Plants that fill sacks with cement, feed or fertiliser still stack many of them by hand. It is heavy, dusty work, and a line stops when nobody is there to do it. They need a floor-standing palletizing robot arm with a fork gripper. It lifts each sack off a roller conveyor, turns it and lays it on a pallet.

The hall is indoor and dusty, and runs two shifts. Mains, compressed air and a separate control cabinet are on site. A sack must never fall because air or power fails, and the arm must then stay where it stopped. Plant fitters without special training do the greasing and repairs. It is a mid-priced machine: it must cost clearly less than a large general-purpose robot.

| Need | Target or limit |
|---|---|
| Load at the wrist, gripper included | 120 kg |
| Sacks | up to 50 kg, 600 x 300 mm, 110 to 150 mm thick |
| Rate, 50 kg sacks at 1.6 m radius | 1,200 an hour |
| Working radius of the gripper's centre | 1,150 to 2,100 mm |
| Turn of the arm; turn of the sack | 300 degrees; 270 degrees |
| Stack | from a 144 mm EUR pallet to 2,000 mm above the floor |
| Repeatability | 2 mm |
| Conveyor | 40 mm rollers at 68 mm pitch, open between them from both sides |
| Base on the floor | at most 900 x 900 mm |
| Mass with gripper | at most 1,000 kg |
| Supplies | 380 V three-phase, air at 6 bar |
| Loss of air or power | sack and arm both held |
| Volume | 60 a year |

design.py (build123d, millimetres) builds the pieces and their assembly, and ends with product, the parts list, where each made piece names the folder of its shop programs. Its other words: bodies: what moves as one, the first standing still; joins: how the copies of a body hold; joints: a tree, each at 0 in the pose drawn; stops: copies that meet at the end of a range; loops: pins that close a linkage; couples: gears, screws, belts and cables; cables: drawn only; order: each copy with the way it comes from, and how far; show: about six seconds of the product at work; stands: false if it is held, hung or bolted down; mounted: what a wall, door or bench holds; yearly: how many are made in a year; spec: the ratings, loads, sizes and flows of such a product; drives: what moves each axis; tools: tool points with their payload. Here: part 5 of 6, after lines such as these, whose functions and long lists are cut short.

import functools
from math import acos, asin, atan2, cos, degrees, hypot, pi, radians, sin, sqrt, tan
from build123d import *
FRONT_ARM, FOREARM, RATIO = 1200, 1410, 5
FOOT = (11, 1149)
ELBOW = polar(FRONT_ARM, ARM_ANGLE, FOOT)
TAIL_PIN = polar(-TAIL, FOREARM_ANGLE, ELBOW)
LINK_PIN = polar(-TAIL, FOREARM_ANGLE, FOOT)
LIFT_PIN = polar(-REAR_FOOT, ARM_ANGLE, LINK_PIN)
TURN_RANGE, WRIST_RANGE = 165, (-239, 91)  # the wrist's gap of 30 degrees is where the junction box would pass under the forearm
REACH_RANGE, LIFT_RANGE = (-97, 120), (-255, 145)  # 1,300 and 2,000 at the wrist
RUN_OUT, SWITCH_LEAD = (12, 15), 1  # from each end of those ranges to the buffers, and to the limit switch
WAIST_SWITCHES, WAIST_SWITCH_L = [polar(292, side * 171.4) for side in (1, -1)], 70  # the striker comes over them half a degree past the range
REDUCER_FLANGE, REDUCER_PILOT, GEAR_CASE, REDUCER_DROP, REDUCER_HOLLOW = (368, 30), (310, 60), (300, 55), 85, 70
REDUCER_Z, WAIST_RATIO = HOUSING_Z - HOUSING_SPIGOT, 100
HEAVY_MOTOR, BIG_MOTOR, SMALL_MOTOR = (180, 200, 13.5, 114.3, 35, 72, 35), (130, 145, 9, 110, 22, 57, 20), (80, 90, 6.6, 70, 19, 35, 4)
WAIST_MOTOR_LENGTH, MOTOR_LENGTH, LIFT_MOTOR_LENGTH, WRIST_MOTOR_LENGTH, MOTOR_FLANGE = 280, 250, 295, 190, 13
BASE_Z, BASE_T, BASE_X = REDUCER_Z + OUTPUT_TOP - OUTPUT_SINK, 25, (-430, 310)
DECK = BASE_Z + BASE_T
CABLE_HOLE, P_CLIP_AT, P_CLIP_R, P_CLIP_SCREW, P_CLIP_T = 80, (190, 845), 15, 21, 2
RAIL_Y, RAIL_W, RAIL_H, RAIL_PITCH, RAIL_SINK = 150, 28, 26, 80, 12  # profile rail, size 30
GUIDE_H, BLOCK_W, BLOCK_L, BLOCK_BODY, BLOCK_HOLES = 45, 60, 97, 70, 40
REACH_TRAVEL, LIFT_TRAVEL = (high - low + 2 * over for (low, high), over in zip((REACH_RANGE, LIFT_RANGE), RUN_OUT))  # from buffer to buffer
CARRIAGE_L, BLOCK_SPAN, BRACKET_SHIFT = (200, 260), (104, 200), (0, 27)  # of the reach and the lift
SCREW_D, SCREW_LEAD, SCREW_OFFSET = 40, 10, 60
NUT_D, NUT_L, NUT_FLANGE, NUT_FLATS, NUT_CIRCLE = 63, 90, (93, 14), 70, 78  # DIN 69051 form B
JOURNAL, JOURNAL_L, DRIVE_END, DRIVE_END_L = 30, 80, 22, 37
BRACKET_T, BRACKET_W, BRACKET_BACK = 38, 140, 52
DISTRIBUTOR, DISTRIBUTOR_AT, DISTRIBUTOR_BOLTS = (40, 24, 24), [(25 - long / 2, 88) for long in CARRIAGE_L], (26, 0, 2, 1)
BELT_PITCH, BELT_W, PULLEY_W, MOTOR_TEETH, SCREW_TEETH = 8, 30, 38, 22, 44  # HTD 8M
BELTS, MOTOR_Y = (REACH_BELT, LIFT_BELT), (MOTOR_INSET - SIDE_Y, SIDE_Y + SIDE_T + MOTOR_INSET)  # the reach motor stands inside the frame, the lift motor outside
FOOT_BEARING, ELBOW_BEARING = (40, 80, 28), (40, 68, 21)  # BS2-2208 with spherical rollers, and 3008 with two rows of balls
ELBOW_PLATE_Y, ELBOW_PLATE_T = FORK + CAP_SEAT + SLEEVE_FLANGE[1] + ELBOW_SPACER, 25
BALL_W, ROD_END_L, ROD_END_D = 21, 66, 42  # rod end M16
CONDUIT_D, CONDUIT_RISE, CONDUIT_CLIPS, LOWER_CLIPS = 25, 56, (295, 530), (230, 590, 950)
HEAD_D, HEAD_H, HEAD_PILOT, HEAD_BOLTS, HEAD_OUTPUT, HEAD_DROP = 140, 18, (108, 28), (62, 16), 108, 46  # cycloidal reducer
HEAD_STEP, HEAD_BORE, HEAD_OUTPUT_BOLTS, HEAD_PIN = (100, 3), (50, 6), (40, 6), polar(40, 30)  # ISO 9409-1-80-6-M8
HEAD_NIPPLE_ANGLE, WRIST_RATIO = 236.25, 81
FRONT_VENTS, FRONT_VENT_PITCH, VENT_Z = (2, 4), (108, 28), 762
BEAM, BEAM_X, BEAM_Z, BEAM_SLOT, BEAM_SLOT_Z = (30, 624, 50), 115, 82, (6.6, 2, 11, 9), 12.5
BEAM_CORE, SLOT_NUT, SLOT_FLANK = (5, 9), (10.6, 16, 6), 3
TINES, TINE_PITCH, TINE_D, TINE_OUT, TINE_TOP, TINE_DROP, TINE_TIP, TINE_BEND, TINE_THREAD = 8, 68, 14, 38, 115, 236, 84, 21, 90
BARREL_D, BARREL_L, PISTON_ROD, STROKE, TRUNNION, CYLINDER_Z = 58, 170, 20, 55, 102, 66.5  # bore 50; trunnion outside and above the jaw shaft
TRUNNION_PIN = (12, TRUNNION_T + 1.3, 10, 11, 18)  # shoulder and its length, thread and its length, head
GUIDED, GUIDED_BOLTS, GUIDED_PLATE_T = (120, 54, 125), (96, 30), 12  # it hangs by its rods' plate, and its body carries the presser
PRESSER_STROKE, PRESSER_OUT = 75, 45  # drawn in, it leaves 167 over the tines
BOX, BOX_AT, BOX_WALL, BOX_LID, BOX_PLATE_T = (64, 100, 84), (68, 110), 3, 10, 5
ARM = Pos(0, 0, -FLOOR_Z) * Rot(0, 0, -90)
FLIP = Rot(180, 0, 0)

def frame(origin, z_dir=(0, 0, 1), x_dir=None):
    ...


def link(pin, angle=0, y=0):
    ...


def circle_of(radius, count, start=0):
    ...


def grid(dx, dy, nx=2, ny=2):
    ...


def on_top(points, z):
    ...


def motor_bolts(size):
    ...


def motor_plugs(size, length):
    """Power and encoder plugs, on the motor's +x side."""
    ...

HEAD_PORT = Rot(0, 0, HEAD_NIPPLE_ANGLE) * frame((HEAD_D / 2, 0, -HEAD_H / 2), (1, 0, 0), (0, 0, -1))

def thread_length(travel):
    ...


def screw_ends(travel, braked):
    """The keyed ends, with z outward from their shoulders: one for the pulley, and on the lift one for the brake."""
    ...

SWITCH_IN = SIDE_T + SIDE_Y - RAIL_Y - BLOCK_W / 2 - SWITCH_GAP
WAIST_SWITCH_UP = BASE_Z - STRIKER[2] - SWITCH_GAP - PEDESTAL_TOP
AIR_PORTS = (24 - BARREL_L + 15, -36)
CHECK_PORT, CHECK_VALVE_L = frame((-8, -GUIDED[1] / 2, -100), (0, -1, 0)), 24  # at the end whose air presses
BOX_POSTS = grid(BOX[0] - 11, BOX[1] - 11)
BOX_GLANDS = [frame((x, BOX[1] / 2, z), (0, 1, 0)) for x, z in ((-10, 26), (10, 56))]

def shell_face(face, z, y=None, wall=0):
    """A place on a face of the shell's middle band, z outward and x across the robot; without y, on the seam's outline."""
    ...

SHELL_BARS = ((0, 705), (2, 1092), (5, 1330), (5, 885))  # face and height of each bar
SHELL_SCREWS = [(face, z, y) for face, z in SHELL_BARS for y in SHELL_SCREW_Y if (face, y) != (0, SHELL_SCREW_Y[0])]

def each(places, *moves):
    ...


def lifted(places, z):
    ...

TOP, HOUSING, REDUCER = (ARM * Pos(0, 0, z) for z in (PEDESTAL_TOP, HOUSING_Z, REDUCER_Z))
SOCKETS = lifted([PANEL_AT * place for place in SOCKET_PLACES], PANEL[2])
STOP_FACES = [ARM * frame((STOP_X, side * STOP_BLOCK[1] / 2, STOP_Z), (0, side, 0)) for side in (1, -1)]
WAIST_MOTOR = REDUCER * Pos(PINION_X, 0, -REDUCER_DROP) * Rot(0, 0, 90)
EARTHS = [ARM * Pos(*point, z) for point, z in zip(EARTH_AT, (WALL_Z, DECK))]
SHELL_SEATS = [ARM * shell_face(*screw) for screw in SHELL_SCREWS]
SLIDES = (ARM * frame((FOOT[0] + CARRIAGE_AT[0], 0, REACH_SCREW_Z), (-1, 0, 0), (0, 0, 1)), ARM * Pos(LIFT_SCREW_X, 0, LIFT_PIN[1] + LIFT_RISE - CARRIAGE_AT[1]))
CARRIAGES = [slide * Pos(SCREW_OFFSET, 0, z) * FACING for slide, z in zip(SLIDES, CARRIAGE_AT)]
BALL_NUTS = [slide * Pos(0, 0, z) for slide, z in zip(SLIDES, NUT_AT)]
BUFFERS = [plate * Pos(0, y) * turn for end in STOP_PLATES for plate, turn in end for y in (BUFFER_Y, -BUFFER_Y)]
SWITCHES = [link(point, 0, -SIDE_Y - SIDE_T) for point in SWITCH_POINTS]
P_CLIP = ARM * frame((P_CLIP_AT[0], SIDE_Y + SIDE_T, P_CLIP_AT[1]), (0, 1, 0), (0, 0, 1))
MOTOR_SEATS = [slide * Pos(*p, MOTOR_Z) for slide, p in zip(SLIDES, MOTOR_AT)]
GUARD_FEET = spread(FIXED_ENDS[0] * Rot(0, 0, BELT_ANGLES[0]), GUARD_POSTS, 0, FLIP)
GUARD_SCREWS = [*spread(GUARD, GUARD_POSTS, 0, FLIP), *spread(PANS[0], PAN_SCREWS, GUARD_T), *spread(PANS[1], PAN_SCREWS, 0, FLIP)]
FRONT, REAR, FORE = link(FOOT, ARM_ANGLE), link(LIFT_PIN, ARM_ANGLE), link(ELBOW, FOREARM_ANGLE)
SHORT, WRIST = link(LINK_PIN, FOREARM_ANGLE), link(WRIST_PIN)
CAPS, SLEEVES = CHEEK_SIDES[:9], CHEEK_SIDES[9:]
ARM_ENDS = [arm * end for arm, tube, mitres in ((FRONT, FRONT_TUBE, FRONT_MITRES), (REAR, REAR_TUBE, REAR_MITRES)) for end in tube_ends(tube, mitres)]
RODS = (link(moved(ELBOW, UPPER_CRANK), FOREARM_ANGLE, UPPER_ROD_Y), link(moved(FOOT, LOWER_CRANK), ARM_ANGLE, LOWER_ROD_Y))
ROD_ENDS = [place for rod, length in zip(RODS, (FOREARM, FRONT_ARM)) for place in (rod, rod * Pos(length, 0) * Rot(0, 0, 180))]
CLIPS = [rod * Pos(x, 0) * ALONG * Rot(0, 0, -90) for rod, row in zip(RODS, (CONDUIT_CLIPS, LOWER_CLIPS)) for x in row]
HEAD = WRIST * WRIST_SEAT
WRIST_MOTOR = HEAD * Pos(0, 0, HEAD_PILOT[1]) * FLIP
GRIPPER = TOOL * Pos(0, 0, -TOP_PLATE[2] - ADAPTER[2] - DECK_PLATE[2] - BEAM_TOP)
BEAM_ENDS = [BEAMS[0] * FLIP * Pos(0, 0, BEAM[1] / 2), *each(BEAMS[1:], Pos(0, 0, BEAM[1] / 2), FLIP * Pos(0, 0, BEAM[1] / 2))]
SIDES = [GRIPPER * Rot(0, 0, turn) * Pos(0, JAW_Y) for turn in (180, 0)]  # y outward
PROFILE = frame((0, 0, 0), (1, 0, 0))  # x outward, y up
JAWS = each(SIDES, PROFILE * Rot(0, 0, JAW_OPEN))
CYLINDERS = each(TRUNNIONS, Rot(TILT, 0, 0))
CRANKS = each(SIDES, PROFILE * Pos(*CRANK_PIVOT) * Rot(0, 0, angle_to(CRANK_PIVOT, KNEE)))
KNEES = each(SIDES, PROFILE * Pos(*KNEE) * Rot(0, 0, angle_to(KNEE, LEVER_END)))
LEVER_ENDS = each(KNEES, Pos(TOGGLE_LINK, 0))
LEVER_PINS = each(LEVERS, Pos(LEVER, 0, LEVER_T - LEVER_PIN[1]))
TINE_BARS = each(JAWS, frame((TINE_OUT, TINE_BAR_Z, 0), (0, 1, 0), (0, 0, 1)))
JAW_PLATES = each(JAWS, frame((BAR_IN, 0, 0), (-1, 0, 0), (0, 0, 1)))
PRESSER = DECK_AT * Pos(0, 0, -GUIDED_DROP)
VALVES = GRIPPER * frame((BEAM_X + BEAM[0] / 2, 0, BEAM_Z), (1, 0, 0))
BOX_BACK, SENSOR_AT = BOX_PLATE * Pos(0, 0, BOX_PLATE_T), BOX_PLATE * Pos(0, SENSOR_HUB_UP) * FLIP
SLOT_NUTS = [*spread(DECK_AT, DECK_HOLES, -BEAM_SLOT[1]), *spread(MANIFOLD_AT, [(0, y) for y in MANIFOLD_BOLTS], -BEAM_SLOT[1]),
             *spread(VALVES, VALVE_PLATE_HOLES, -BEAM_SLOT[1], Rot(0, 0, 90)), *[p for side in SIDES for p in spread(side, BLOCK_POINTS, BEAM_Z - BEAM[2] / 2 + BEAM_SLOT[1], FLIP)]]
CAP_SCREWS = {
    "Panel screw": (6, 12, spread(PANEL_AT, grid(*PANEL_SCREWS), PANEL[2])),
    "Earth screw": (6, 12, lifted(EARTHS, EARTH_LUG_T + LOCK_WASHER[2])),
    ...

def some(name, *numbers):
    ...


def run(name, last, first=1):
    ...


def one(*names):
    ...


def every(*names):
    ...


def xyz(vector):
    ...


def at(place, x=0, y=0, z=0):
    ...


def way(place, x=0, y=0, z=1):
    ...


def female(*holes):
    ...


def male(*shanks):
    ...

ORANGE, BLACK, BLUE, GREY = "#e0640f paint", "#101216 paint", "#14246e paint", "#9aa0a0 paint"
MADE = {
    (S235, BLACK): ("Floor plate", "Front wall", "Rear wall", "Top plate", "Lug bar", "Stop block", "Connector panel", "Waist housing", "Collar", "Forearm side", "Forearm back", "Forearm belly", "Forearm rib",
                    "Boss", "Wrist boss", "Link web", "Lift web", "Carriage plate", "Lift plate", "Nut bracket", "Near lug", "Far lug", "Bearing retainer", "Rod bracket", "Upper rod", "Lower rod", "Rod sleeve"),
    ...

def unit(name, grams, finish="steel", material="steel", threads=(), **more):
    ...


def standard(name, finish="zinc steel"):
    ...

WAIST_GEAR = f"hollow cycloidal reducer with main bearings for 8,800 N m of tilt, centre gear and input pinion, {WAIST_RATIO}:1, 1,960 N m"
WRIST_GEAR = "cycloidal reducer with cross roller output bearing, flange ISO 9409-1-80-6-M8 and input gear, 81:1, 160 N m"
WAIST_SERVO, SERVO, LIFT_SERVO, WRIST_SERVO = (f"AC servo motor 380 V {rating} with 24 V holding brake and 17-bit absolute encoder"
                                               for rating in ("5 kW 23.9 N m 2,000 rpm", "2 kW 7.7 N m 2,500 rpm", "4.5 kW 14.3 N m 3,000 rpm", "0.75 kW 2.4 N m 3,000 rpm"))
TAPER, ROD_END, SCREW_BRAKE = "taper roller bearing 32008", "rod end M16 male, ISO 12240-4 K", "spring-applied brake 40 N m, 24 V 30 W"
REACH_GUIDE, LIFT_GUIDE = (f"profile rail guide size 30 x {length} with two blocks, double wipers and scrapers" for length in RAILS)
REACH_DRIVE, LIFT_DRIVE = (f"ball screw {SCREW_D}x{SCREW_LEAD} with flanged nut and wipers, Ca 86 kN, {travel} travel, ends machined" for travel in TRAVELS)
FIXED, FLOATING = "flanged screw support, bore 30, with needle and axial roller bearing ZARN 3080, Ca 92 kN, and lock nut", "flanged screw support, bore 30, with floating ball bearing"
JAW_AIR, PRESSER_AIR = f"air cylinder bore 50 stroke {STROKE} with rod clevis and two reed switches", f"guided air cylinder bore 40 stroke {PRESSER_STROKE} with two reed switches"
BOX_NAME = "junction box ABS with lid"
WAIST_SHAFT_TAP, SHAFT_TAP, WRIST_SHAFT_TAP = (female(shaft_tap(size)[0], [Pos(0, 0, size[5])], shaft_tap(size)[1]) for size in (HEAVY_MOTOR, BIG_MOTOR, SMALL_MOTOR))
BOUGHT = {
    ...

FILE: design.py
    "Waist pinion": unit(WAIST_GEAR, 480),
    "Wrist reducer": unit(WRIST_GEAR, 3000, ORANGE, threads=female(6, on_top(motor_bolts(SMALL_MOTOR), HEAD_PILOT[1]), 15) + female(6, [HEAD_PORT], 8)),
    "Wrist output": unit(WRIST_GEAR, 2400, ORANGE, threads=female(8, [place * FLIP for place in on_top(circle_of(*HEAD_OUTPUT_BOLTS), -HEAD_DROP)], 18)),
    "Wrist pinion": unit(WRIST_GEAR, 103),
    "Waist motor": unit(WAIST_SERVO, 18500, BLACK, "aluminium"), "Waist rotor": unit(WAIST_SERVO, 6000, threads=WAIST_SHAFT_TAP),
    "Servo motor": unit(SERVO, 10000, BLACK, "aluminium"), "Servo rotor": unit(SERVO, 2800, threads=SHAFT_TAP),
    "Lift motor": unit(LIFT_SERVO, 13500, BLACK, "aluminium"), "Lift rotor": unit(LIFT_SERVO, 3300, threads=SHAFT_TAP),
    "Wrist motor": unit(WRIST_SERVO, 3100, "aluminium", "aluminium"), "Wrist rotor": unit(WRIST_SERVO, 850, threads=WRIST_SHAFT_TAP),
    "Reach rail": unit(REACH_GUIDE, 2060), "Lift rail": unit(LIFT_GUIDE, 3350),
    **{name: unit(guide, 880, threads=female(8, on_top(grid(BLOCK_HOLES, BLOCK_HOLES), GUIDE_H), 11)) for name, guide in (("Reach block", REACH_GUIDE), ("Lift block", LIFT_GUIDE))},
    **{name: unit(drive, grams, threads=male(SCREW_D, [Pos(0, 0, thread_length(travel))], thread_length(travel), SCREW_LEAD) + female(8, lifted(screw_ends(travel, braked), DRIVE_END_L), 20))
       for name, drive, travel, braked, grams in (("Reach screw", REACH_DRIVE, REACH_TRAVEL, False, 3900), ("Lift screw", LIFT_DRIVE, LIFT_TRAVEL, True, 5600))},
    **{name: unit(drive, 1500, threads=female(SCREW_D, [Pos(0, 0, NUT_L - NUT_FLANGE[1])], NUT_L, SCREW_LEAD)) for name, drive in (("Reach nut", REACH_DRIVE), ("Lift nut", LIFT_DRIVE))},
    "Fixed support": unit(FIXED, 2200, "blackened steel"), "Fixed support sleeve": unit(FIXED, 570),
    "Floating support": unit(FLOATING, 560, "blackened steel"), "Floating support ring": unit(FLOATING, 110),
    "Waist switch": unit("inductive proximity switch M12, long body, 4 mm range, 24 V, PNP normally closed", 45, "nickel", "brass", male(12, [Pos()], WAIST_SWITCH_L - WAIST_SWITCH_UP, 1)),
    "Limit switch": unit("inductive proximity switch M12, short body, 4 mm range, 24 V, PNP normally closed", 30, "nickel", "brass", male(12, [Pos()], SWITCH_IN, 1)),
    "Screw pulley": unit(f"timing pulley HTD 8M, {SCREW_TEETH} teeth, 30 wide, keyed bore 22", 2700, "blackened steel"),
    "Motor pulley": unit(f"timing pulley HTD 8M, {MOTOR_TEETH} teeth, 30 wide, keyed bore 22", 560, "blackened steel"),
    **{f"{axis} belt": unit(f"timing belt HTD {belt[0] * BELT_PITCH}-8M-{BELT_W}", grams, "black rubber", "rubber") for axis, belt, grams in zip(("Reach", "Lift"), BELTS, (98, 114))},
    "Taper cup": unit(TAPER, 89), "Taper cone": unit(TAPER, 181),
    "Pivot seal": unit("shaft seal 52x68x7 NBR", 18, "black rubber", "rubber NBR"),
    **{f"{name} {ring} ring": unit(f"sealed {kind} bearing {size}-2RS", grams)
       for name, kind, size, pair in (("Elbow", "ball", 3008, (195, 85)), ("Foot", "spherical roller", "BS2-2208", (350, 220)), ("Jaw", "ball", 6204, (72, 32)))
       for ring, grams in zip(("outer", "inner"), pair)},
    "Rod end": unit(ROD_END, 132, "zinc steel", threads=male(16, [frame((ROD_END_L, 0, 0), (1, 0, 0))], 40)), "Rod end ball": unit(ROD_END, 53),
    "Conduit clip": unit("conduit spacer clip with two cable ties", 9, "white plastic", "PA6"),
    "Beam cap": unit("end cap for 30x50 slotted profile", 5, "black plastic", "PA6"),
    "Slot nut": unit("slot nut M6", 6, "zinc steel", threads=female(6, [Pos()], SLOT_NUT[2])),
    "Jaw cylinder": unit(JAW_AIR, 850, "aluminium", "aluminium", female(10, [frame((side * BARREL_D / 2, 0, 0), (side, 0, 0)) for side in (1, -1)], 14)
                         + female(10, [frame((0, BARREL_D / 2, z), (0, 1, 0)) for z in AIR_PORTS], 8, 1)),
    "Piston rod": unit(JAW_AIR, 620, "chrome"),
    "Trunnion pin": unit("trunnion shoulder screw 12 x M10", 30, "zinc steel", threads=male(10, [Pos()], TRUNNION_PIN[3])),
    "Flow control": unit("one-way flow control elbow M10x1 for 8 mm tube", 28, "dark grey plastic", "PBT", male(10, [Pos()], 7, 1)),
    "Locking sleeve": unit("keyless locking assembly 20x38, 220 N m", 130, "chrome"),
    "Presser cylinder": unit(PRESSER_AIR, 1600, "aluminium", "aluminium", female(8, each(on_top(grid(*GUIDED_BOLTS), -GUIDED[2]), FLIP), 16) + female(10, [CHECK_PORT], 8, 1)),
    "Check valve": unit("pilot-operated check valve M10x1 for 8 mm tube, with hand vent", 45, "nickel", "brass", male(10, [Pos()], 7, 1)),
    "Presser slide": unit(PRESSER_AIR, 1100, threads=female(8, on_top(grid(*GUIDED_BOLTS), 0), GUIDED_PLATE_T)),
    "Valve bank": unit("bank of three 5/2 double-solenoid valves 24 V 2.5 W on a manifold, with one seven-pin socket and silencers", 420, "light grey plastic", "aluminium"),
    "Sensor hub": unit("passive sensor distributor, six M8 ports, with trunk lead", 90, "#8c9488 plastic", "PBT"),
    "Regulator": unit("pressure regulator 0.5 to 8 bar with bracket", 210, "black plastic", "aluminium", female(10, [Pos(0, -34, 40)], 9, 1)),
    "Gauge": unit("pressure gauge 0 to 10 bar, back entry M10x1", 45, "chrome", "brass", male(10, [Pos()], 8, 1)),
    "Manifold": unit("air distributor block with push-in ports", 290, "aluminium", "aluminium"),
    "Junction box": unit(BOX_NAME, 120, "light grey plastic", "ABS", female(4, on_top(BOX_POSTS, BOX[2]), 14) + female(20, BOX_GLANDS, BOX_WALL, 1.5)),
    "Box lid": unit(BOX_NAME, 35, "light grey plastic", "ABS"),
}
TINE_STUD = male(12, [frame((TINE_OUT, -TINE_TOP, 0), (0, 1, 0))], TINE_THREAD)
BRIGHT = ("Earth screw", "Adapter screw", "Tool plate screw", "Deck screw", "Presser bar screw", "Tine bar screw", "Toe screw", "Valve plate screw", "Box plate screw", "Ledge screw", "Elbow rod screw", "Lid screw")
PIECES = {
    **{name: {"folder": name.lower().replace(" ", "_"), "material": material, "finish": finish} for (material, finish), names in MADE.items() for name in names},
    **BOUGHT,
    **{name: standard(f"ISO4762 M{size}x{length}", "zinc steel" if name in BRIGHT else ORANGE if name in ("Wrist reducer screw", "Arch screw") else "blackened steel") for name, (size, length, _) in CAP_SCREWS.items()},
}
PIECES["Tine"]["threads"] = TINE_STUD


def half_of(name, count, k):
    return run(name, count * (k + 1), count * k + 1)


def screws_of(name, k):
    return half_of(name, len(CAP_SCREWS[name][2]) // 2, k)


def in_boss(*pivots):
    return [copy for k in pivots for name in ("Taper cup", "Pivot seal") for copy in half_of(name, 2, k)]


CONE_SPACERS = [*run("Cone spacer", 3), "Wrist spacer-1", *some("Cone spacer", 4, 5)]


def in_fork(*pivots):
    return [*[CONE_SPACERS[k] for k in pivots], *[copy for k in pivots for name in ("Taper cone", "Pivot cap", "Cap screw") for copy in half_of(name, 2, k)]]


def greasing(k):
    return [f"Grease distributor-{k + 1}", f"Grease nipple-{k + 1}", *screws_of("Distributor screw", k)]


def jaw_nuts(k):
    return [copy for layer in range(4) for copy in half_of("Tine nut", TINES, 2 * layer + k)]


AXES = ("Reach", "Lift")
ARM_LIDS = (one("Mitre lid", "Square lid"), some("Mitre lid", 2, 3))
ROD_CLIPS = (run("Conduit clip", len(CONDUIT_CLIPS)), run("Conduit clip", len(CLIPS), len(CONDUIT_CLIPS) + 1))
FRAME_PIECES = [*one("Base plate", "Striker", "Cross web", "Cross rib", "Lift post"), *run("Shell bar", 4),
                *[copy for name in ("Side plate", "Reach post", "Reach bar", "Lift bar", "Thrust plate", "Tail plate", "Motor plate") for copy in run(name, 2)]]
BODIES = {
    "ground": one("Floor plate"),
    "turntable": [*FRAME_PIECES, *one("Waist output", "Servo motor", "Lift motor", "Screw brake", "Reach belt", "Lift belt"), "Waist dowel-2",
                  *one("Near shell", "Far shell", "Near trim", "Far trim", "Front seam", "Rear seam", "Vent mesh"),
                  *one("Cable bush", "P-clip", "Clip screw", "Belt guard", "Near pan", "Far pan"), *run("Motor washer", 8), *run("Guard post", 2), *run("Guard screw", len(GUARD_SCREWS)),
                  *[copy for name in ("Reach rail", "Lift rail", "Fixed support", "Floating support") for copy in run(name, 2)], *run("Slide buffer", 8), *run("Limit switch", 4), *run("Motor nut", 8),
                  *run("Shell screw", len(SHELL_SCREWS)), *run("Shell washer", len(SHELL_SCREWS)), "Earth lug-2", "Lock washer-2", "Earth screw-2",
                  *every("Frame screw", "Reach rail screw", "Lift rail screw", "Fixed support screw", "Floating support screw", "Brake screw", "Motor screw")],
    "waist rotor": one("Waist rotor", "Waist pinion", "Waist pinion screw"),
    "reach carriage": [*one("Carriage plate", "Reach nut", "Nut bracket", "Near lug", "Far lug", "Rod bracket", "Foot rod screw"), *run("Reach block", 4), *screws_of("Block screw", 0), *screws_of("Nut screw", 0),
                       *run("Foot outer ring", 2), "Bearing retainer-1", *every("Retainer screw"), "Rod end ball-3", "Rod washer-3", *greasing(0)],
    "lift carriage": [*one("Lift plate", "Lift nut", "Boss"), "Nut bracket-2", *run("Lift web", 2), *run("Lift block", 4), *screws_of("Block screw", 1), *screws_of("Nut screw", 1), *in_boss(0), *greasing(1)],
    **{f"{axis.lower()} screw": [f"{axis} screw-1", *[f"{name}-{k}" for name in ("Fixed support sleeve", "Floating support ring", "Screw pulley", "Pulley washer", "Pulley screw")]] for k, axis in enumerate(AXES, 1)},
    "reach rotor": ["Servo rotor-1", "Motor pulley-1", "Pulley washer-3", "Pulley screw-3"],
    "lift rotor": ["Lift rotor-1", "Motor pulley-2", "Pulley washer-4", "Pulley screw-4"],
    "front arm": [*one("Front tube", "Mitre lid", "Square lid", "Gable", "Elbow shaft", "Foot shaft"), *run("Front foot cheek", 2), *run("Front top cheek", 2), *run("Taper cone", 12, 9), "Pivot cap-9", "Cap screw-9",
                  *run("Pivot sleeve", 3), "Elbow spacer-1", *run("Spacer", 2), *run("End cap", 3), *every("End cap screw"), "Elbow inner ring-1", *run("Foot inner ring", 2), *CONE_SPACERS[4:]],
    "short link": [*run("Link web", 2), *some("Boss", 2, 5), *in_boss(1, 5)],
    "rear arm": ["Rear tube-1", *some("Mitre lid", 2, 3), *run("Rear foot cheek", 2), *run("Rear top cheek", 2), *run("Pivot shaft", 3), *in_fork(0, 1, 2)],
    "forearm": [*run("Forearm side", 2), *run("Forearm rib", 2), *one("Forearm back", "Forearm belly", "Wrist boss"), *some("Boss", 3, 4), *in_boss(2, 3, 4)],
    "elbow plate": [*one("Elbow plate", "Elbow outer ring"), *every("Elbow rod screw"), *some("Rod end ball", 1, 4), *some("Rod washer", 1, 4)],
    **{f"{rod.lower()} rod": [f"{rod} rod-1", *[copy for name in ("Rod sleeve", "Jam nut", "Rod end") for copy in half_of(name, 2, k)], *ROD_CLIPS[k]] for k, rod in enumerate(("Upper", "Lower"))},
    "wrist": [*one("Wrist housing", "Wrist arch", "Arch cap", "Whip gland", "Wrist reducer", "Elbow nipple", "Wrist motor", "Wrist shaft"), *in_fork(3), "Rod end ball-2", "Rod washer-2",
              *every("Wrist rod screw", "Arch screw", "Wrist reducer screw", "Wrist motor screw")],
    "wrist rotor": one("Wrist rotor", "Wrist pinion", "Wrist pinion screw"),
    "gripper": [*one("Wrist output", "Tool flange", "Tool plate", "Adapter", "Deck plate", "Near beam", "Far beam", "Presser slide", "Valve plate", "Valve bank", "Regulator", "Gauge", "Manifold", "Box plate",
                     "Sensor hub", "Junction box", "Box lid", "Gripper board"), *run("Beam cap", 3), *run("Slot nut", len(SLOT_NUTS)), *run("Standoff", 8, 5), *screws_of("Board screw", 1),
                *[copy for name in ("Right block", "Left block", "Cylinder plate", "Crank pin", "Box gland", "Tool dowel", "Adapter dowel") for copy in run(name, 2)],
                *[copy for name in ("Jaw outer ring", "Buffer plate", "Jaw buffer", "Buffer nut", "Trunnion bracket") for copy in run(name, 4)],
                *every("Tool flange screw", "Tool plate screw", "Adapter screw", "Deck screw", "Guided cylinder screw", "Jaw block screw", "Ledge screw", "Trunnion screw", "Valve plate screw", "Valve screw",
                       "Regulator screw", "Manifold screw", "Box plate screw", "Sensor hub screw", "Lid screw")],
    "presser": [*one("Presser cylinder", "Check valve", "Presser plate"), *run("Presser bar", 2), *run("Presser pad", 2), *every("Presser screw", "Presser bar screw")],
}
BODIES["lift screw"] += ["Brake rotor-1", "Pulley washer-5", "Pulley screw-5"]
HANDS = ("left", "right")
for k, hand in enumerate(HANDS):
    BODIES[f"{hand} jaw"] = [*[f"{name}-{k + 1}" for name in ("Jaw shaft", "Tine bar", "Jaw plate")], *half_of("Tine", TINES, k), *jaw_nuts(k), *half_of("Jaw plate screw", 4, k),
                             *[copy for name in ("Lever", "Lever pin", "Jaw inner ring", "Swing arm", "Swing hub", "Locking sleeve", "Tine bar screw", "Toe screw") for copy in half_of(name, 2, k)]]
    BODIES[f"{hand} cylinder"] = [f"Jaw cylinder-{k + 1}", *half_of("Trunnion pin", 2, k), *half_of("Flow control", 2, k)]
    BODIES[f"{hand} piston"], BODIES[f"{hand} crank"] = [f"Piston rod-{k + 1}"], [f"Toggle crank-{k + 1}"]
    BODIES[f"{hand} links"] = [*half_of("Toggle link", 2, k), f"Knee pin-{k + 1}"]


def joined(kind, copy, *others):
    return [[copy, other, kind] for other in others]


JOINS = [  # welds are MIG fillets
    *[join for wall in one("Front wall", "Rear wall") for join in joined("weld", wall, *one("Floor plate", "Top plate"))], *joined("weld", "Front wall-1", *one("Rear wall", "Lug bar")),
    *joined("weld", "Stop block-1", *one("Top plate", "Rear wall")), *joined("weld", "Waist housing-1", "Collar-1"),
    *joined("weld", "Base plate-1", *run("Side plate", 2), *run("Reach post", 2), "Striker-1"), *joined("weld", "Tail plate-1", *run("Reach post", 2)),
    *joined("weld", "Lift post-1", "Thrust plate-2", "Tail plate-2", *some("Shell bar", 3, 4)),
    *[join for k in (1, 2) for join in joined("weld", f"Side plate-{k}", *[f"{name}-{k}" for name in ("Reach bar", "Lift bar", "Motor plate")], *run("Thrust plate", 2), *run("Shell bar", 4))],
    *joined("weld", "Cross web-1", "Base plate-1", "Side plate-2", "Thrust plate-1"), *joined("weld", "Cross rib-1", "Base plate-1", *run("Side plate", 2)),
    *[join for k, axis in enumerate(AXES, 1) for join in joined("weld", f"Thrust plate-{k}", *run(f"{axis} bar", 2))],
    *joined("weld", "Carriage plate-1", *one("Nut bracket", "Near lug", "Far lug")), ["Far lug-1", "Rod bracket-1", "weld"],
    *joined("weld", "Lift plate-1", "Nut bracket-2", *run("Lift web", 2)), *joined("weld", "Boss-1", *run("Lift web", 2)),
    *[join for web in run("Link web", 2) for join in joined("weld", web, *some("Boss", 2, 5))],
    *[join for arm, lids in zip(("Front", "Rear"), ARM_LIDS) for join in joined("weld", f"{arm} tube-1", *lids, *run(f"{arm} foot cheek", 2), *run(f"{arm} top cheek", 2))],
    *joined("weld", "Gable-1", *run("Front top cheek", 2)),
    *[join for side in run("Forearm side", 2) for join in joined("weld", side, *one("Forearm back", "Forearm belly", "Wrist boss"), *some("Boss", 3, 4))],
    *[join for rib in run("Forearm rib", 2) for join in joined("weld", rib, "Forearm side-2", "Forearm belly-1")],
    *joined("weld", "Upper rod-1", *some("Rod sleeve", 1, 2)), *joined("weld", "Lower rod-1", *some("Rod sleeve", 3, 4)),
    *[[f"Swing arm-{k}", f"Swing hub-{k}", "weld"] for k in range(1, 5)], *[[f"Jaw shaft-{(k + 1) // 2}", f"Lever-{k}", "weld"] for k in range(1, 5)],
    *[[f"{piece}-{k}", pin, "press"] for k in range(1, 5) for piece, pin in (("Lever", f"Lever pin-{k}"), ("Toggle link", f"Knee pin-{(k + 1) // 2}"), ("Trunnion bracket", f"Crank pin-{(k + 1) // 2}"))],
    *[[piece, f"Waist dowel-{k}", "press"] for k, piece in enumerate(one("Waist reducer", "Base plate", "Top plate"), 1)],
    *[[piece, f"Tool dowel-{k}", "press"] for k, piece in enumerate(one("Tool flange", "Tool plate"), 1)], *joined("press", "Adapter-1", *run("Adapter dowel", 2)),
    *[join for k, boss in enumerate((*run("Boss", 3), "Wrist boss-1", *some("Boss", 4, 5))) for join in joined("press", boss, *in_boss(k))],
    ["Elbow plate-1", "Elbow outer ring-1", "press"], ["Near lug-1", "Foot outer ring-1", "press"], ["Far lug-1", "Foot outer ring-2", "press"],
    *[[block, f"Jaw outer ring-{k}", "press"] for k, block in enumerate(("Right block-1", "Left block-1", "Right block-2", "Left block-2"), 1)],
    *[[f"Jaw shaft-{(k + 1) // 2}", f"Jaw inner ring-{k}", "press"] for k in range(1, 5)],
    *[join for k in range(1, 5) for join in joined("press", f"Locking sleeve-{k}", f"Swing hub-{k}", f"Jaw shaft-{(k + 1) // 2}")],  # they slide in, and their screws spread them
    *[join for k, axis in enumerate(AXES, 1) for join in joined("press", f"{axis} screw-1", f"Fixed support sleeve-{k}", f"Floating support ring-{k}")],  # push fits, held by a lock nut and a circlip
    *joined("clamp", "Upper rod-1", *ROD_CLIPS[0]), *joined("clamp", "Lower rod-1", *ROD_CLIPS[1]), ["Base plate-1", "Cable bush-1", "press"],
    ["Near beam-1", "Beam cap-1", "press"], *joined("press", "Far beam-1", *some("Beam cap", 2, 3)),
    *joined("glue", "Near shell-1", *one("Front seam", "Rear seam", "Near trim", "Vent mesh")), ["Far shell-1", "Far trim-1", "glue"], *[[f"Presser bar-{k}", f"Presser pad-{k}", "glue"] for k in (1, 2)],
]


def joint(name, kind, on, moves, place, span=None, **more):
    return {"name": name, "type": kind, "on": on, "moves": moves, "at": at(place), "axis": way(place), **({"range": list(span)} if span else {}), **more}


TURN, PRESSER_RANGE, PISTON_RANGE = (-TURN_RANGE, TURN_RANGE), (-PRESSER_OUT, PRESSER_STROKE - PRESSER_OUT), (-STROKE, 0)
JOINTS = [
    joint("waist", "hinge", "ground", "turntable", REDUCER * Pos(0, 0, REDUCER_PILOT[1] / 2), TURN),
    joint("waist rotor", "hinge", "ground", "waist rotor", WAIST_MOTOR),
    joint("reach", "slide", "turntable", "reach carriage", BALL_NUTS[0] * FLIP, REACH_RANGE),
    joint("lift", "slide", "turntable", "lift carriage", BALL_NUTS[1], LIFT_RANGE),
    *[joint(f"{axis.lower()} {part}", "hinge", "turntable", f"{axis.lower()} {part}", place) for k, axis in enumerate(AXES) for part, place in (("screw", SLIDES[k]), ("rotor", MOTOR_SEATS[k]))],
    joint("front foot", "hinge", "reach carriage", "front arm", link(FOOT)),
    joint("elbow", "hinge", "front arm", "forearm", link(ELBOW)),
    joint("rear foot", "hinge", "lift carriage", "rear arm", link(LIFT_PIN)),
    joint("short link", "hinge", "front arm", "short link", link(FOOT)),
    joint("elbow plate", "hinge", "front arm", "elbow plate", link(ELBOW, 0, ELBOW_PLATE_Y + ELBOW_BEARING[2] / 2)),
    joint("lower rod", "hinge", "reach carriage", "lower rod", ROD_ENDS[2]),  # the four rod ends are ball joints that work in one plane
    joint("upper rod", "hinge", "elbow plate", "upper rod", ROD_ENDS[0]),
    joint("wrist pin", "hinge", "forearm", "wrist", WRIST),
    joint("wrist", "hinge", "wrist", "gripper", HEAD, WRIST_RANGE),
    joint("wrist rotor", "hinge", "wrist", "wrist rotor", HEAD),
    joint("presser", "slide", "gripper", "presser", PRESSER * FLIP, PRESSER_RANGE),
    *[part for k, hand in enumerate(HANDS) for part in (
        joint(f"{hand} jaw", "hinge", "gripper", f"{hand} jaw", JAWS[k]),
        joint(f"{hand} trunnion", "hinge", "gripper", f"{hand} cylinder", CYLINDERS[k] * PROFILE),
        joint(f"{hand} piston", "slide", f"{hand} cylinder", f"{hand} piston", CYLINDERS[k], PISTON_RANGE),
        joint(f"{hand} crank", "hinge", "gripper", f"{hand} crank", CRANKS[k]),
        joint(f"{hand} knee", "hinge", f"{hand} crank", f"{hand} links", KNEES[k]))],
]
LOOPS = [{"between": list(pair), "at": at(place), "axis": way(place)} for *pair, place in (
    ("rear arm", "forearm", link(TAIL_PIN)), ("rear arm", "short link", link(LINK_PIN)), ("lower rod", "elbow plate", ROD_ENDS[3]), ("upper rod", "wrist", ROD_ENDS[1]),
    *[(f"{hand} links", f"{hand} {other}", places[k]) for k, hand in enumerate(HANDS) for other, places in (("piston", KNEES), ("jaw", LEVER_ENDS))])]
COUPLES = [
    {"follows": "waist rotor", "drive": "waist", "ratio": WAIST_RATIO, "between": one("Waist pinion", "Waist output"), "unit": True},
    {"follows": "wrist rotor", "drive": "wrist", "ratio": WRIST_RATIO, "between": one("Wrist pinion", "Wrist output"), "unit": True},
    *[couple for k, (axis, hand) in enumerate(zip(AXES, (1, -1)), 1) for couple in (
        {"follows": f"{axis.lower()} screw", "drive": axis.lower(), "ratio": hand * 360 / SCREW_LEAD, "between": one(f"{axis} screw", f"{axis} nut"), "unit": True},
        {"follows": f"{axis.lower()} rotor", "drive": f"{axis.lower()} screw", "between": [f"Motor pulley-{k}", f"Screw pulley-{k}"], "belt": f"{axis} belt-1"})],
]
STOPS = [
    *[{"joint": name, "at": end + side * RUN_OUT[k], "between": [f"Nut bracket-{k + 1}", f"Slide buffer-{buffer}"]}
      for k, (name, ends, buffers) in enumerate((("reach", REACH_RANGE, (5, 1)), ("lift", LIFT_RANGE, (3, 7)))) for end, side, buffer in zip(ends, (-1, 1), buffers)],
    *[{"joint": "presser", "at": end, "between": one("Presser slide", "Presser cylinder")} for end in PRESSER_RANGE],
    *[{"joint": f"{hand} piston", "at": end, "between": [f"Piston rod-{k}", f"Jaw cylinder-{k}"]} for k, hand in enumerate(HANDS, 1) for end in PISTON_RANGE],
]
# The slides' forces are 90% of what motor, belt and lead give, the waist's torque 80% of what motor and reducer give; 14 kN holds the lift with its full load, 5 kN the reach.
# The controller slows every axis toward the ends of its range, and stops both slides when either trips its switch
DRIVES = [
    {"joint": "waist", "by": one("Waist motor", "Waist rotor"), "rated": 1900, "peak": 4900, "speed": 120, "brake": True},
    {"joint": "reach", "by": one("Servo motor", "Servo rotor"), "rated": 8700, "peak": 20000, "speed": 208, "brake": True},
    {"joint": "lift", "by": one("Lift motor", "Lift rotor"), "rated": 16200, "peak": 32000, "speed": 250, "brake": True},
    {"joint": "wrist", "by": one("Wrist motor", "Wrist rotor"), "rated": 160, "peak": 410, "speed": 220, "brake": True},
    *[{"joint": f"{hand} piston", "by": [f"Jaw cylinder-{k}", f"Piston rod-{k}"], "rated": 990, "peak": 1170, "speed": 180} for k, hand in enumerate(HANDS, 1)],  # at 6 bar
    {"joint": "presser", "by": one("Presser slide", "Presser cylinder"), "rated": 630, "peak": 750, "speed": 300},
]


# ---- Order of assembly
ABOVE, BELOW, AHEAD, BEHIND, NEAR, FAR = (way(ARM, *v) for v in ((0, 0, 1), (0, 0, -1), (1, 0, 0), (-1, 0, 0), (0, -1, 0), (0, 1, 0)))


def put(copies, source=None, travel=0, **more):
    return {"put": [copies] if isinstance(copies, str) else list(copies), **({"from": source, "travel": travel} if source else {}), **more}


def moves(*legs):
    return [[length * v for v in heading] for heading, length in legs]


def fit(name, places, travel, numbers=None):
    """Steps that put copies in along their own z, those of one direction together."""
    ways = {}
    for k in numbers or range(1, len(places) + 1):
        ways.setdefault(tuple(round(v, 4) + 0.0 for v in way(places[k - 1])), []).append(f"{name}-{k}")
    return [put(copies, list(source), travel) for source, copies in ways.items()]


def drive_in(name, half=None):
    _, length, places = CAP_SCREWS[name]
    count = len(places) // 2
    return fit(name, places, length + 10, None if half is None else range(half * count + 1, (half + 1) * count + 1))


def group(name, *steps):
    return {"group": name, "steps": list(steps)}


def bearings(*pivots):
    """They are packed with grease for life."""
    def side(number, source):
        return [put(some("Taper cup", number) + some("Taper cone", number), source, 45), put(some("Pivot seal", number), source, 45)]
    return [step for k in pivots for step in (*side(2 * k + 1, NEAR), put(CONE_SPACERS[k], FAR, 150), *side(2 * k + 2, FAR))]


def pinned(shaft_copy, k):
    sides = (2 * k + 1, 2 * k + 2)
    return [put(shaft_copy, NEAR, 230), *fit("Pivot cap", CAPS, 90, sides), *fit("Cap screw", CAPS, 60, sides)]

def arm_weldment(arm, k):
    return [put(f"{arm} tube-1"), *[put(lid, way(end), 30) for lid, end in zip(ARM_LIDS[k], ARM_ENDS[2 * k:])],
            *[put(some(f"{arm} foot cheek", side) + some(f"{arm} top cheek", side), source, 40) for side, source in ((1, NEAR), (2, FAR))]]


def grease_steps(k):
    out = way(CARRIAGES[k])
    return [put(f"Grease distributor-{k + 1}", way(CARRIAGES[k], z=-1), 20), *drive_in("Distributor screw", k), put(f"Grease nipple-{k + 1}", out, 15)]


def rod_steps(rod, k):
    """Both ends are right-hand: a rod is set by half turns of one end, 0.3 degrees at the wrist."""
    steps = [put(f"{rod} rod-1")]
    for end in (2 * k + 1, 2 * k + 2):
        steps.append(put(some("Rod sleeve", end), way(ROD_ENDS[end - 1], -1, 0, 0), 40))
    for end in (2 * k + 1, 2 * k + 2):
        steps += [group(f"rod end {end}", put(some("Rod end", end) + some("Rod end ball", end)), put(some("Jam nut", end), way(ROD_ENDS[end - 1], 1, 0, 0), 50)),
                  put(f"@rod end {end}", way(ROD_ENDS[end - 1], -1, 0, 0), 50)]
    return [*steps, put(ROD_CLIPS[k], in_place="tied")]


def drive_steps(k):
    """Supports, pulleys and belt of a slide."""
    out, back = way(SLIDES[k], z=-1), way(SLIDES[k])
    tail, down_behind = some("Floating support", k + 1) + some("Floating support ring", k + 1), moves((BEHIND, 40), (ABOVE, 700))
    return [put(some("Fixed support", k + 1) + some("Fixed support sleeve", k + 1), out, 125), *drive_in("Fixed support screw", k),
            *([put(tail, back, 70), put(one("Screw brake", "Brake rotor"), back, 50), *drive_in("Brake screw"), put("Pulley washer-5", back, 20), put("Pulley screw-5", back, 30)] if k else
              [put(tail, path=down_behind), *[put(screw, path=down_behind) for screw in every("Floating support screw")]]),
            put([f"Screw pulley-{k + 1}", f"Motor pulley-{k + 1}"], out, 50), put(some("Pulley washer", k + 1, k + 3), out, 20), put(some("Pulley screw", k + 1, k + 3), out, 30),
            put(f"{AXES[k]} belt-1", in_place="wound")]  # the belt is endless, and slides on with its pulleys


def jaw_steps(k):
    jaw, bar, first, second = JAWS[k], TINE_BARS[k], 2 * k + 1, 2 * k + 2
    up, down, ends = way(bar), way(bar, z=-1), (way(jaw), way(jaw, z=-1))
    layers = [half_of("Tine nut", TINES, 2 * layer + k) for layer in range(4)]
    return [
        *[group(f"block {number}", put(block), put(some("Jaw outer ring", number) + some("Jaw inner ring", number), source, 30))
          for number, block, source in ((first, f"Right block-{k + 1}", ends[0]), (second, f"Left block-{k + 1}", ends[1]))],
        *[group(f"swing arm {number}", put(some("Swing arm", number)), put(some("Swing hub", number), source, 40)) for number, source in zip((first, second), ends)],
        group(f"tines {k + 1}", put(half_of("Tine", TINES, k)), put(layers[3], up, 100), put(layers[2], up, 100), put(f"Tine bar-{k + 1}", up, 100), put(layers[0], up, 60), put(layers[1], up, 60),
              put(f"Jaw plate-{k + 1}", way(JAW_PLATES[k]), 30), put(half_of("Jaw plate screw", 4, k), way(JAW_PLATES[k]), 25)),
        group(f"cylinder {k + 1}", put(f"Cylinder plate-{k + 1}"), put(half_of("Trunnion bracket", 2, k), ABOVE, 30), *drive_in("Trunnion screw", k), put([f"Jaw cylinder-{k + 1}", f"Piston rod-{k + 1}"], ABOVE, 70),
              put(some("Trunnion pin", first), way(CYLINDERS[k], 1, 0, 0), 40), put(some("Trunnion pin", second), way(CYLINDERS[k], -1, 0, 0), 40), put(half_of("Flow control", 2, k), ABOVE, 30),
              put(f"Toggle crank-{k + 1}", ABOVE, 60), put(f"Crank pin-{k + 1}", ends[0], 90),
              *[put(some("Toggle link", number), source, 8) for number, source in zip((first, second), ends)], put(f"Knee pin-{k + 1}", ends[0], 45)),
        group(f"jaw {k + 1}", put(f"Jaw shaft-{k + 1}"), *[put(some("Lever", number), source, 170) for number, source in zip((first, second), ends)],
              put(f"@block {first}", ends[1], 90), put(f"@block {second}", ends[0], 90), put(f"@cylinder {k + 1}", ABOVE, 90), *drive_in("Ledge screw", k),
              *fit("Lever pin", LEVER_PINS, 35, (first, second))),
        *[group(f"stop {number}", put(some("Buffer plate", number)), put(some("Jaw buffer", number), BELOW, 70), put(some("Buffer nut", number), ABOVE, 60)) for number in (first, second)],
        put([f"@stop {first}", f"@stop {second}"], BELOW, 80), put(f"@jaw {k + 1}", path=moves((BELOW, 6), (way(SIDES[k], 0, 1, 0), 250))), *drive_in("Jaw block screw", k),
        *[step for number, source in zip((first, second), ends) for step in (put(f"@swing arm {number}", source, 50), put(some("Locking sleeve", number), source, 40))],
        put(f"@tines {k + 1}", down, 120), *drive_in("Tine bar screw", k), *drive_in("Toe screw", k)]


def beam_nuts(near):
    return [f"Slot nut-{k}" for k, place in enumerate(SLOT_NUTS, 1) if ((GRIPPER.inverse() * place).position.X > 0) == near]


ALONG_BEAM, ALONG_ARM = way(GRIPPER, 0, 1, 0), way(FRONT, 1, 0, 0)
ORDER = [
    put("Floor plate-1"), put("Front wall-1", ABOVE, 40), put("Lug bar-1", BEHIND, 40), put("Rear wall-1", BEHIND, 60), put("Top plate-1", ABOVE, 40), put("Stop block-1", ABOVE, 80),
    put(run("Lug washer", 2), AHEAD, 20), put(run("Lug bolt", 2), AHEAD, 50), *fit("Waist buffer", STOP_FACES, 30),
    *[put(copy, path=moves((ABOVE, 40), (AHEAD, 200), (NEAR, 100), (ABOVE, 920))) for copy in one("Earth lug", "Lock washer", "Earth screw")],
    group("waist reducer", put(one("Waist reducer", "Waist output")), put("Waist dowel-1", ABOVE, 30)),
    group("waist motor", put(one("Waist motor", "Waist rotor")), put("Waist pinion-1", ABOVE, 50), *drive_in("Waist pinion screw")),
    group("waist drive", put("Waist housing-1"), put("Collar-1", ABOVE, 40), put("@waist reducer", BELOW, 140), *drive_in("Reducer screw"),
          put("@waist motor", BELOW, 110), *drive_in("Waist motor screw")),
    put("Waist dowel-3", ABOVE, 30), put("@waist drive", path=moves((ABOVE, 43), (AHEAD, 36), (ABOVE, 380))), *drive_in("Housing screw"), put(run("Waist switch", 2), ABOVE, 50),
    group("panel", put("Connector panel-1"), put(run("Socket", 2), BEHIND, 40), *drive_in("Socket screw"), put("Air inlet-1", BEHIND, 30), put("Inlet nut-1", AHEAD, 20), put("Grease nipple-3", BEHIND, 15),
          put("Dump valve-1", AHEAD, 45), *drive_in("Dump valve screw"), put(run("Standoff", 4), AHEAD, 20), put("Cell board-1", AHEAD, 20), *drive_in("Board screw", 0)),
    put("@panel", BEHIND, 110), *drive_in("Panel screw"),
    group("frame", put("Base plate-1"), put("Striker-1", BELOW, 30), put(run("Reach post", 2), ABOVE, 30), put("Tail plate-1", ABOVE, 170), put(run("Side plate", 2), ABOVE, 30),
          put("Cross web-1", ABOVE, 320), put("Cross rib-1", ABOVE, 720), put("Thrust plate-1", ABOVE, 260), put("Thrust plate-2", BEHIND, 220),
          put("Lift post-1", ABOVE, 30), put("Tail plate-2", ABOVE, 30), put(run("Reach bar", 2), ABOVE, 120), put(run("Lift bar", 2), AHEAD, 60),
          put("Motor plate-1", FAR, 30), put("Motor plate-2", FAR, 30), *fit("Shell bar", [ARM * shell_face(*bar) for bar in SHELL_BARS], 60), put("Waist dowel-2", BELOW, 40)),
    put("@frame", ABOVE, 80), *drive_in("Frame screw"), put("Cable bush-1", ABOVE, 30), put("P-clip-1", FAR, 20), *drive_in("Clip screw"),
    *[put(f"{name}-2", ABOVE, 720) for name in ("Earth lug", "Lock washer", "Earth screw")],
    put(one("Servo motor", "Servo rotor"), path=moves((BEHIND, 125), (FAR, -MOTOR_Y[0]), (ABOVE, 400))), put(screws_of("Motor screw", 0), BEHIND, 500), put(run("Motor washer", 4), AHEAD, 25), put(run("Motor nut", 4), AHEAD, 25),
    put(one("Lift motor", "Lift rotor"), ABOVE, 70), *drive_in("Motor screw", 1), put(run("Motor washer", 8, 5), BELOW, 25), put(run("Motor nut", 8, 5), BELOW, 25),
    put(run("Lift rail", 2), AHEAD, 60), *fit("Lift rail screw", CAP_SCREWS["Lift rail screw"][2], 120), put(run("Lift block", 4), ABOVE, 500), put(run("Reach rail", 2), ABOVE, 60), *drive_in("Reach rail screw"), put(run("Reach block", 4), BEHIND, 320),
    *fit("Slide buffer", BUFFERS, 25), *fit("Limit switch", SWITCHES, 20),
    group("reach slide", put("Carriage plate-1"), put("Nut bracket-1", BELOW, 30), put(one("Near lug", "Far lug"), ABOVE, 30), put("Rod bracket-1", FAR, 20),
          put(one("Reach screw", "Reach nut"), AHEAD, 260), *drive_in("Nut screw", 0), *grease_steps(0)),
    put("@reach slide", ABOVE, 260),
    *[put([copy for copy, place in zip(screws_of("Block screw", 0), CAP_SCREWS["Block screw"][2]) if side * (ARM.inverse() * place).position.Y > 0], path=moves((ABOVE, 35), (source, 100)))
      for side, source in ((-1, NEAR), (1, FAR))],  # four of them go in under the lugs' heads, and take an offset key
    *drive_steps(0),
    group("lift slide", put("Lift plate-1"), put("Nut bracket-2", BEHIND, 30), put(run("Lift web", 2), AHEAD, 30), put("Boss-1", NEAR, 160), *bearings(0),
          put(one("Lift screw", "Lift nut"), BELOW, 350), *drive_in("Nut screw", 1), *grease_steps(1)),
    put("@lift slide", path=moves((AHEAD, 60), (ABOVE, 50), (AHEAD, 50), (ABOVE, 750))), *drive_in("Block screw", 1), *drive_steps(1),
    *fit("Guard post", GUARD_FEET, 30), put("Belt guard-1", AHEAD, 62), put("Near pan-1", NEAR, 320), put("Far pan-1", FAR, 320), *fit("Guard screw", GUARD_SCREWS, 20),
    group("short link", put("Boss-2"), put("Link web-1", NEAR, 60), put("Boss-5", NEAR, 160), put("Link web-2", FAR, 60), *bearings(1, 5)),
    group("front arm", *arm_weldment("Front", 0), put("Gable-1", ALONG_ARM, 320), put("@short link", [-v for v in ALONG_ARM], 150), *fit("Pivot sleeve", SLEEVES, 90, (2, 3))),
    put("@front arm", ALONG_ARM, 200), put("Foot shaft-1", NEAR, 300),
    *[put(copies, source, 45) for side, source in ((1, NEAR), (2, FAR))
      for copies in (some("Spacer", side), some("Foot outer ring", side) + some("Foot inner ring", side), some("End cap", side + 1), some("End cap screw", side + 1))],
    put("Bearing retainer-1", NEAR, 40), *drive_in("Retainer screw"),
    group("rear arm", *arm_weldment("Rear", 1)), put("@rear arm", ALONG_ARM, 450), *pinned("Pivot shaft-1", 0), *pinned("Pivot shaft-2", 1),
    group("forearm", put("Forearm side-2"), put("Forearm belly-1", NEAR, 30), put(run("Forearm rib", 2), NEAR, 130), put("Forearm back-1", NEAR, 130), put("Forearm side-1", NEAR, 30),
          put([*some("Boss", 3, 4), "Wrist boss-1"], NEAR, 160), *bearings(2, 3, 4)),
    put("@forearm", ALONG_ARM, 220), *pinned("Pivot shaft-3", 2),
    put("Elbow shaft-1", NEAR, 280), put("Pivot cap-9", NEAR, 90), put("Cap screw-9", NEAR, 60), put("Pivot sleeve-1", FAR, 90), put("Elbow spacer-1", FAR, 60),
    group("elbow plate", put("Elbow plate-1"), put(one("Elbow outer ring", "Elbow inner ring"), NEAR, 40)),
    put("@elbow plate", FAR, 50), put("End cap-1", FAR, 30), put("End cap screw-1", FAR, 50),
    group("wrist motor", put(one("Wrist motor", "Wrist rotor")), put("Wrist pinion-1", BELOW, 45), *drive_in("Wrist pinion screw")),
    group("wrist", put("Wrist housing-1"), put(one("Wrist reducer", "Wrist output"), BELOW, 50), *drive_in("Wrist reducer screw"), put("@wrist motor", ABOVE, 255),
          *drive_in("Wrist motor screw"), put("Wrist arch-1", ABOVE, 80), put("Arch cap-1", NEAR, 20), *drive_in("Arch screw"), put("Whip gland-1", ABOVE, 60),
          put("Elbow nipple-1", way(HEAD * HEAD_PORT), 15)),
    put("@wrist", AHEAD, 200), *pinned("Wrist shaft-1", 3),
    group("lower rod", *rod_steps("Lower", 1)), put(some("Rod washer", 3, 4), FAR, 20), put("@lower rod", FAR, 40), put(["Foot rod screw-1", "Elbow rod screw-2"], FAR, 60),
    group("upper rod", *rod_steps("Upper", 0)), put("Rod washer-1", NEAR, 20), put("Rod washer-2", FAR, 20), put("@upper rod", way(FORE, 0, 1, 0), 120), put("Elbow rod screw-1", NEAR, 60), *drive_in("Wrist rod screw"),
    group("pinned flange", put("Tool flange-1"), put("Tool dowel-1", ABOVE, 25)),
    group("tool flange", put("Tool plate-1"), put("Tool dowel-2", ABOVE, 20), put("@pinned flange", ABOVE, 30), *drive_in("Tool plate screw")), put("@tool flange", BELOW, 30), *drive_in("Tool flange screw"),
    *[group(f"{side} beam", put(f"{side.title()} beam-1"), *[put(nut, ALONG_BEAM, BEAM[1] + 20) for nut in sorted(beam_nuts(side == "near"), key=lambda nut: (GRIPPER.inverse() * SLOT_NUTS[int(nut[9:]) - 1]).position.Y)])
      for side in ("near", "far")],
    group("presser", put(one("Presser cylinder", "Presser slide")), put("Check valve-1", way(PRESSER * CHECK_PORT), 20), put("Presser plate-1", BELOW, 20), *drive_in("Presser screw"), put(run("Presser bar", 2), BELOW, 20), *drive_in("Presser bar screw"),
          put(run("Presser pad", 2), BELOW, 20)),
    group("adapter", put("Adapter-1"), put(run("Adapter dowel", 2), ABOVE, 45)),
    group("box", put("Box plate-1"), put("Junction box-1", ALONG_BEAM, 20), put(run("Standoff", 8, 5), ALONG_BEAM, 100), put("Gripper board-1", ALONG_BEAM, 100), *drive_in("Board screw", 1),
          put(run("Box gland", 2), ABOVE, 25), put("Box lid-1", ALONG_BEAM, 20), *drive_in("Lid screw"), put("Sensor hub-1", way(SENSOR_AT), 20), *drive_in("Sensor hub screw")),
    group("gripper", put("Deck plate-1"), put(["@near beam", "@far beam"], BELOW, 30), *drive_in("Deck screw"), *fit("Beam cap", BEAM_ENDS, 20), *jaw_steps(0), *jaw_steps(1),
          put("@presser", BELOW, 200), *drive_in("Guided cylinder screw"), put("Manifold-1", ABOVE, 20), *drive_in("Manifold screw"),
          put("Valve plate-1", way(VALVES), 20), *drive_in("Valve plate screw"), put(one("Valve bank", "Regulator"), way(VALVES), 20), *drive_in("Valve screw"), *drive_in("Regulator screw"), put("Gauge-1", way(VALVES), 20),
          put("@box", ALONG_BEAM, 30), *drive_in("Box plate screw"), put("@adapter", ABOVE, 30)),
    put("@gripper", BELOW, 60),
    *[put([copy for copy, place in zip(every("Adapter screw"), CAP_SCREWS["Adapter screw"][2]) if side * (GRIPPER.inverse() * place).position.Y > 0], path=moves((ABOVE, 50), (ALONG_BEAM, side * 120))) for side in (1, -1)],
    group("near shell", put("Near shell-1"), put("Vent mesh-1", way(ARM * shell_face(0, VENT_Z, 0), z=-1), 20), put("Near trim-1", FAR, 20), put(one("Front seam", "Rear seam"), FAR, 20)),
    group("far shell", put("Far shell-1"), put("Far trim-1", NEAR, 20)),
    put("@near shell", NEAR, 560), put("@far shell", FAR, 330), *fit("Shell washer", SHELL_SEATS, 10), *fit("Shell screw", SHELL_SEATS, 30),
]


# ---- Cables
def cable(diameter, finish, *legs):
    """Each leg is a body, a place and points in it."""
    stations = [(body, (place * Pos(*point)).position) for body, place, *points in legs for point in points]
    ways = [((b[1] - a[1]).normalized() if a is not b else Vector()) + ((c[1] - b[1]).normalized() if c is not b else Vector()) for a, b, c in zip(stations[:1] + stations, stations, stations[1:] + stations[-1:])]
    return {"d": diameter, "finish": finish, "through": [[body, xyz(point), xyz(heading.normalized())] for (body, point), heading in zip(stations, ways)]}


def wrap(lead, first, last, diameter):
    """A fabric sleeve over a stretch of a cable."""
    return {"d": diameter, "finish": WRAP, "through": lead["through"][first:last]}


def tie(lead, station, diameter):
    """A cable tie round a sleeve."""
    body, point, heading = lead["through"][station]
    return {"d": diameter, "finish": CONDUIT, "through": [[body, xyz(Vector(*point) + Vector(*heading) * along), heading] for along in (-3, 3)]}


def to_plug(body, motor, size, length, plug, lead=45):
    return body, motor * motor_plugs(size, length)[plug], (0, 0, 0.15 * size[0] + lead), (0, 0, 0.15 * size[0])


def from_socket(k, along):
    return "ground", SOCKETS[k], (0, along, -16), (0, along, -55)


def up_the_waist(x, y):
    return ("ground", ARM, (x - 20, y * 3 + 110 * (1 if y > 0 else -1), -50), (x + 10, y * 2, 90), (x, y, 250), (x, y, 500)), ("turntable", ARM, (x, y, BASE_Z - 20), (x, y, DECK + 5))


def grease_tubes(k):
    """From a carriage's distributor to its four blocks and its nut."""
    start, port, side = DISTRIBUTOR_AT[k][0] + DISTRIBUTOR[0] / 2, (BLOCK_SPAN[k] - BLOCK_L) / 2 + 7, RAIL_Y - BLOCK_W / 2 + 1
    cross = BRACKET_T / 2 - BRACKET_SHIFT[k] + 8
    return [cable(4, GREASE, (f"{AXES[k].lower()} carriage", CARRIAGES[k], (start, y, z), *course)) for y, z, *course in (
        (96, -22, (-port - 10, 102, -22), (-port, side, -22)),
        (96, -12, (port - 14, 100, -12), (port, side, -12)),
        (80, -12, (cross - 16, 79, -12), (cross, 62, -12), (cross, -66, -12), (-port + 12, -100, -12), (-port, -side, -12)),
        (88, -12, (cross - 14, 86, -12), (cross + 6, 62, -12), (cross + 6, -66, -12), (port, -104, -12), (port, -side, -12)),
        (84, -22, (cross - 12, 82, -22), (cross + 8, 58, -22), (cross + 10, 28, -23), (cross + 10, 14, -32)))]


POWER, SIGNAL, EARTH, CONDUIT, WRAP, AIR, GREASE = "orange rubber", "grey rubber", "green and yellow plastic", "black plastic", "#8b90a0 fabric", "black plastic", "white plastic"
UPPER_WAY, LOWER_WAY = each(RODS, Pos(0, CONDUIT_RISE))
MOUTH = ARM * Pos(-150, 150, -85)  # the conduit's lower end
WRAP_TIES = (870, 905, 1115, 1165)
ARM_CONDUIT = cable(CONDUIT_D, CONDUIT, ("ground", MOUTH, (0, 0, 0)), *up_the_waist(10, 14), ("turntable", ARM, (14, 30, 790), (45, 120, 835), (105, 192, 845)),
                    ("turntable", P_CLIP, (0, -20, P_CLIP_R), (0, 20, P_CLIP_R)), ("turntable", ARM, (275, 232, 880), (305, 270, 975), (225, 295, 1075), (70, 285, 1115)),  # slack for the reach
                    ("reach carriage", ARM, (-60, 250, 1165), (-150, 212, 1240)), ("lower rod", LOWER_WAY, (110, -14, -24), *[(x, 0, 0) for x in LOWER_CLIPS], (FRONT_ARM, 0, 0)),
                    ("elbow plate", ARM, (535, 140, 2410), (595, 128, 2462), (675, 120, 2460), (765, 108, 2392)),
                    ("upper rod", UPPER_WAY, *[(x, 0, 0) for x in CONDUIT_CLIPS], (585, -4, 0), (680, -24, 6), (800, -33, 12), *[(x, -33, 11) for x in WRAP_TIES], (1250, -28, 6)),
                    ("wrist", WRIST, (122, 190, -121), (190, 148, -102), (224, 130, -62), (214, 104, -18)), to_plug("wrist", WRIST_MOTOR, SMALL_MOTOR, WRIST_MOTOR_LENGTH, 0, 14))


def into_conduit(y, z):
    return "ground", MOUTH, (-40, y, z), (0, y, z)


def over_the_wrist(shift):
    """From the conduit's upper end down into the housing, and in a high loop to the gripper."""
    return (("wrist", WRIST * Pos(shift, 0), (222, 124, -54), (206, 82, -28), (190, 57, -8), (180, 58, 26), (174, 105, 42), (176, 190, 42), (174, 315, 44), (166, 372, -2), (158, 400, -68),
             (166, 396, -135), (184, 372, -180)), ("gripper", GRIPPER * Pos(2 * shift, 0), (62, 245, 525), (66, 300, 400)))


GRIPPER_LEAD = cable(8, CONDUIT, *over_the_wrist(0), ("gripper", GRIPPER, (72, 335, 280)), ("gripper", BOX_BACK * BOX_GLANDS[0], (0, 0, 50), (0, 0, -8)))
# Supplies come from the controller's cabinet, which holds their fuses. On a stop, or when a limit switch trips, the drives brake at peak torque;
# then its two-channel safety relay cuts them, lets the five brakes fall and opens the dump valve:
#   four servo drives, 380 V, 30 A peak at most, and 24 V 1 A for each brake: socket 1, then a lead to each motor (4 x 4 and 2 x 0.75 mm2; to the wrist 6 x 0.75, in the conduit)
#   the brake on the lift's screw, 24 V 1.25 A: socket 1 and a lead of its own; it also falls if the lift motor's holding current vanishes, as it does when the belt parts
#   encoders, 5 V 0.2 A each, kept by the 3.6 V cell on the cell board: socket 2, then a shielded lead to each motor
#   control, 24 V 2 A: socket 2 to six limit switches and the dump valve, and through the conduit to the gripper board (fuse 1 A); from there one lead to the six valve coils,
#   and one to the hub of the six reed switches
#   air, 6 bar: inlet, dump valve, an 8 mm hose in the conduit and over the wrist, regulator, valves, then two hoses to each cylinder, the presser's by way of the distributor;
#   without current each valve stays where it is and the dump valve lets the air off: nothing is driven, the toggles keep shut jaws shut,
#   and the presser's check valve keeps its air until it is vented by hand
#   protective earth, 6 mm2: socket 1 to a stud in the pedestal and one on the turntable; the wrist's comes with its power lead
#   grease: a nipple on each carriage, reached through the arm slot, one on the panel for the waist's reducer, and one on the wrist's
CABLES = [
    cable(5, EARTH, from_socket(0, -40), ("ground", EARTHS[0], (70, -30, 70), (55, 0, 8), (21, 0, 3))),
